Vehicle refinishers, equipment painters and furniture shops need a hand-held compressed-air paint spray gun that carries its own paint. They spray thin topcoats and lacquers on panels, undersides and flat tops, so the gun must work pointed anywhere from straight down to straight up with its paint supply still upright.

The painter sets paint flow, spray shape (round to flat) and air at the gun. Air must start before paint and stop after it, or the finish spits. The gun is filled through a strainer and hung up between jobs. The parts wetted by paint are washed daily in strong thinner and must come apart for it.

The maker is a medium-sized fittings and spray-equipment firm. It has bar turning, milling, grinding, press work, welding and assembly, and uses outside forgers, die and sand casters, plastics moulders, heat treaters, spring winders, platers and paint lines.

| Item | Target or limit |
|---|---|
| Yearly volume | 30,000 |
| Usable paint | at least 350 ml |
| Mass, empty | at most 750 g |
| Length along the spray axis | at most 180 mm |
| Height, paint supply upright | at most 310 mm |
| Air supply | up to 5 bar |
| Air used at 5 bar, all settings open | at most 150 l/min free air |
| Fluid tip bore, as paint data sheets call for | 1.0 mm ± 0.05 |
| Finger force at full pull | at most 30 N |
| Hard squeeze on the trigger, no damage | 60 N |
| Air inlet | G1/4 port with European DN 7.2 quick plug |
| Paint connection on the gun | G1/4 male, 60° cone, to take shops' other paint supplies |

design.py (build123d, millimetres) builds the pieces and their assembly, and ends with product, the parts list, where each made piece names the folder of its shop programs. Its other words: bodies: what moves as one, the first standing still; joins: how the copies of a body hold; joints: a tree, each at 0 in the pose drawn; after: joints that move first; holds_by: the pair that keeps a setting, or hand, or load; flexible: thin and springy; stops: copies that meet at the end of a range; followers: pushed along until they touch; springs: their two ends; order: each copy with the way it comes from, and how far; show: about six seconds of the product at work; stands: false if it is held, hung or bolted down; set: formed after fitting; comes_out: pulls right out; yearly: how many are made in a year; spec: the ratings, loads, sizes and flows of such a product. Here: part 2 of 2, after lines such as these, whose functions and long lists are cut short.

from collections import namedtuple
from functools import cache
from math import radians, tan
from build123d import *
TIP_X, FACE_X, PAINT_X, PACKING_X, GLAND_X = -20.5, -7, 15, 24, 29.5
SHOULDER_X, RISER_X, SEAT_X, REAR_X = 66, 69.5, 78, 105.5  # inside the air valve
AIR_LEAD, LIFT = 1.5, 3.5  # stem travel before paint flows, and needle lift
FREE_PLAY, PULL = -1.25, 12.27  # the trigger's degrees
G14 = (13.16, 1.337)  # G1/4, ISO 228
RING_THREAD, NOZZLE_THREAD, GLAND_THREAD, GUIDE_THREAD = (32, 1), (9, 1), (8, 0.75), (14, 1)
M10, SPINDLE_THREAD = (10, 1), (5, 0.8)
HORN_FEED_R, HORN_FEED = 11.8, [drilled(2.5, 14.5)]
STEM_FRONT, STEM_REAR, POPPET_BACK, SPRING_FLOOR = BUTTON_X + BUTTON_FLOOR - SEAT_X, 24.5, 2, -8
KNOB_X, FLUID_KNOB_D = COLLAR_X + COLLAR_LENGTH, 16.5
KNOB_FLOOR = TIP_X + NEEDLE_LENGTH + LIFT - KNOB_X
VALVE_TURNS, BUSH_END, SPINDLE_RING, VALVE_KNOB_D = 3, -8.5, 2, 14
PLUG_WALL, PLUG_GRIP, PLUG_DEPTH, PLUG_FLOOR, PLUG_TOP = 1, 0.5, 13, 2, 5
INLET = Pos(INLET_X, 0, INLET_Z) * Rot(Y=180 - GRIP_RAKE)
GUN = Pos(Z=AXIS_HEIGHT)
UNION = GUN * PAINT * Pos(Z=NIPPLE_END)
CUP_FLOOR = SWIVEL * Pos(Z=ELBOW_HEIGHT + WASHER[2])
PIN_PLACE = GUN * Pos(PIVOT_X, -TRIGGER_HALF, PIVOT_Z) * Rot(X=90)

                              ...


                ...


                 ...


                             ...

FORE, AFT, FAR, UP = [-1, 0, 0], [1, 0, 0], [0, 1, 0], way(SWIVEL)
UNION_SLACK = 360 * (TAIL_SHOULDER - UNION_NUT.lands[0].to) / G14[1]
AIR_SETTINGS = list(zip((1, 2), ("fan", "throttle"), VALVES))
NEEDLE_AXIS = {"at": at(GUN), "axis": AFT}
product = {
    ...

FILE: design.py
    "joints": [
        {"name": "trigger", "type": "hinge", "on": "gun", "moves": "trigger", "at": at(PIN_PLACE), "axis": [0, -1, 0], "range": [FREE_PLAY, PULL]},
        {"name": "air valve", "type": "slide", "on": "gun", "moves": "air valve", **NEEDLE_AXIS, "range": [0, AIR_LEAD + LIFT]},
        {"name": "needle", "type": "slide", "on": "gun", "moves": "needle", **NEEDLE_AXIS, "range": [0, LIFT]},
        {"name": "fluid", "type": "screw", "on": "gun", "moves": "fluid knob", "at": at(GUN), "axis": FORE, "pitch": M10[1], "range": [-2900, 360 * LIFT / M10[1]],
         "comes_out": True, "holds_by": ["Needle spring-1", "Fluid knob-1"]},
        *[{"name": name, "type": "screw", "on": "gun", "moves": f"{name} spindle", "at": at(place), "axis": back(place), "pitch": SPINDLE_THREAD[1],
           "range": [0, 360 * VALVE_TURNS], "holds_by": [f"Spindle O-ring-{k}", f"Valve bush-{k}"]} for k, name, place in AIR_SETTINGS],
        {"name": "ring", "type": "screw", "on": "gun", "moves": "ring", "at": at(GUN), "axis": FORE, "pitch": RING_THREAD[1], "range": [0, 2160], "comes_out": True},
        # With the ring off, the cap also lifts away
        {"name": "cap", "type": "hinge", "on": "gun", "moves": "cap", **NEEDLE_AXIS, "after": {"ring": 60}, "holds_by": ["Retaining ring-1", "Air cap-1"]},
        # Turned on past the elbow, the captive nut carries the whole cup off the nipple
        {"name": "union", "type": "screw", "on": "gun", "moves": "union nut", "at": at(UNION), "axis": FAR, "pitch": G14[1], "range": [0, UNION_SLACK]},
        {"name": "swivel", "type": "hinge", "on": "gun", "moves": "cup", "at": at(UNION), "axis": FAR, "after": {"union": 60}, "holds_by": ["Union nut-1", "Union tail-1"]},
        {"name": "lid", "type": "slide", "on": "cup", "moves": "lid", "at": at(CUP_FLOOR), "axis": UP, "range": [0, PLUG_DEPTH + 2], "comes_out": True,
         "holds_by": ["Lid plug-1", "Cup-1"]},
    ],
    "followers": [{"joint": "air valve", "between": ["Thrust button-1", "Trigger-1"], "toward": -1},
                  {"joint": "needle", "between": ["Needle collar-1", "Air valve-1"], "toward": -1}],
    "stops": [{"joint": "trigger", "at": FREE_PLAY, "between": ["Trigger-1", "Packing nut-1"]},
              {"joint": "air valve", "at": AIR_LEAD + LIFT, "between": ["Air valve-1", "Guide-1"]},
              {"joint": "needle", "at": LIFT, "between": ["Needle-1", "Fluid knob-1"]},
              {"joint": "union", "at": UNION_SLACK, "between": ["Union nut-1", "Elbow-1"]},
              {"joint": "fluid", "at": 360 * LIFT / M10[1], "between": ["Fluid knob-1", "Needle-1"]},
              *[stop for k, name, _ in AIR_SETTINGS for stop in (
                  {"joint": name, "at": 0, "between": [f"{name.title()} spindle-1", f"Valve bush-{k}"]},
                  {"joint": name, "at": 360 * VALVE_TURNS, "between": [f"{name.title()} spindle-1", "Body-1"]})]],
    "springs": [{"copy": "Air spring-1", "from": ["air valve", at(GUN, SEAT_X + POPPET_BACK)], "to": ["gun", at(GUN, REAR_X + SPRING_FLOOR)]},
                {"copy": "Needle spring-1", "from": ["needle", at(GUN, KNOB_X)], "to": ["fluid knob", at(GUN, KNOB_X + KNOB_FLOOR)]}],

    "order": [
        {"put": ["Body-1"]},
        put("Passage plug-1", [0, 0, 1], 30), put("Air plug-1", way(INLET), 20), put("Paint nipple-1", FAR, 20),
        *[step for k, name, place in AIR_SETTINGS for step in (
            {"group": f"valve {k}", "steps": [
                {"put": [f"Valve knob-{k}"]}, put(f"Spindle O-ring-{k}", back(place), 25), put(f"Valve bush-{k}", back(place), 30),
                put(f"{name.title()} spindle-1", back(place), 10), put(f"Cross pin-{k}", back(place * Rot(Y=90)), 12), put(f"Bush O-ring-{k}", back(place), 85)]},
            put(f"@valve {k}", way(place), 110))],
        {"put": ["Packing-1"], "path": [[17, 0, 0], [0, -30, 0]]},
        {"put": ["Packing nut-1"], "path": [[12, 0, 0], [0, -30, 0]]},
        {"group": "nozzle", "steps": [{"put": ["Nozzle-1"]}, put("Nozzle gasket-1", AFT, 25)]},
        put("@nozzle", FORE, 25),
        {"group": "seat", "steps": [{"put": ["Valve seat-1"]}, put("Stem O-ring-1", FORE, 10), put("Nose O-ring-1", FORE, 15), put("Seat O-ring-1", AFT, 10)]},
        put("@seat", AFT, 75), put("Air valve-1", AFT, 90), put("Air spring-1", AFT, 40),
        {"group": "guide", "steps": [{"put": ["Guide-1"]}, put("Stem O-ring-2", AFT, 25), put("Guide O-ring-1", FORE, 30)]},
        put("@guide", AFT, 40),
        {"put": ["Thrust button-1"], "path": [[-1.6, 0, 0], [0, -30, 0]]},
        {"put": ["Trigger-1"], "path": [[-0.2, 0, 0], [0, 0, -50]]},
        put("Pivot pin-1", [0, -1, 0], 35), put("E-clip-1", FORE, 15),
        {"group": "needle", "steps": [{"put": ["Needle-1"]}, put("Needle collar-1", AFT, 25)]},
        put("@needle", AFT, 150), put("Needle spring-1", AFT, 25), put("Fluid knob-1", AFT, 25),
        put("Air cap-1", FORE, 20), put("Retaining ring-1", FORE, 35),
        {"group": "cup", "steps": [
            {"put": ["Union tail-1"]}, put("Union nut-1", FAR, 30), put("Elbow-1", FAR, 15), put("Cup washer-1", UP, 10),
            put("Cup-1", UP, 10), put("Cup bush-1", UP, 135), put("Strainer-1", UP, 130)]},
        put("@cup", FAR, 40),
        {"group": "lid", "steps": [{"put": ["Lid plug-1"]}, put("Lid-1", UP, 15)]},
        put("@lid", UP, 20),
    ],
    "show": [{"move": {"trigger": PULL}, "seconds": 1}, {"move": {"trigger": 0}, "seconds": 0.7},
             {"move": {"fan": 720, "throttle": 360, "fluid": 360}, "seconds": 1}, {"move": {"fan": 0, "throttle": 0, "fluid": 0, "ring": 60, "union": 60}, "seconds": 0.7},
             {"move": {"cap": 90, "swivel": -30}, "seconds": 1}, {"move": {"ring": 0, "union": 0}, "seconds": 0.4},
             {"move": {"trigger": PULL}, "seconds": 0.8}, {"move": {"trigger": 0}, "seconds": 0.6}],
    "spec": {
        "size": [160, None, 280], "grams": 660, "mates": [["Paint nipple-1", "G1/4"]],  # the air plug also mates, with a DN 7.2 coupling
        "work": [{"drive": "trigger", "by": "finger", "out": "needle", "travel": LIFT}],
        "loads": [{"in": "Body-1", "bar": 5}, {"joint": "trigger", "newtons": 60}],
        "flows": [
            {"of": "air", "bar": 5, "in": at(GUN * INLET, z=22), "out": at(GUN, TIP_X + 5, 5), "open": {"trigger": PULL}, "shut": {"trigger": 0}},
            {"of": "air", "bar": 5, "in": at(GUN * INLET, z=22), "out": at(GUN, TIP_X + 5, 5), "open": {"trigger": PULL},
             "shut": {"trigger": PULL, "throttle": 360 * VALVE_TURNS}},
            {"of": "air", "bar": 5, "in": at(GUN * INLET, z=22), "out": at(GUN, TIP_X + 5, HORN_FEED_R), "open": {"trigger": PULL},
             "shut": {"trigger": PULL, "fan": 360 * VALVE_TURNS}},
            {"of": "paint", "bar": 0.02, "in": at(CUP_FLOOR, z=40), "out": at(GUN, TIP_X + 1), "open": {"trigger": PULL}, "shut": {"trigger": 0}},
        ],
    },
}
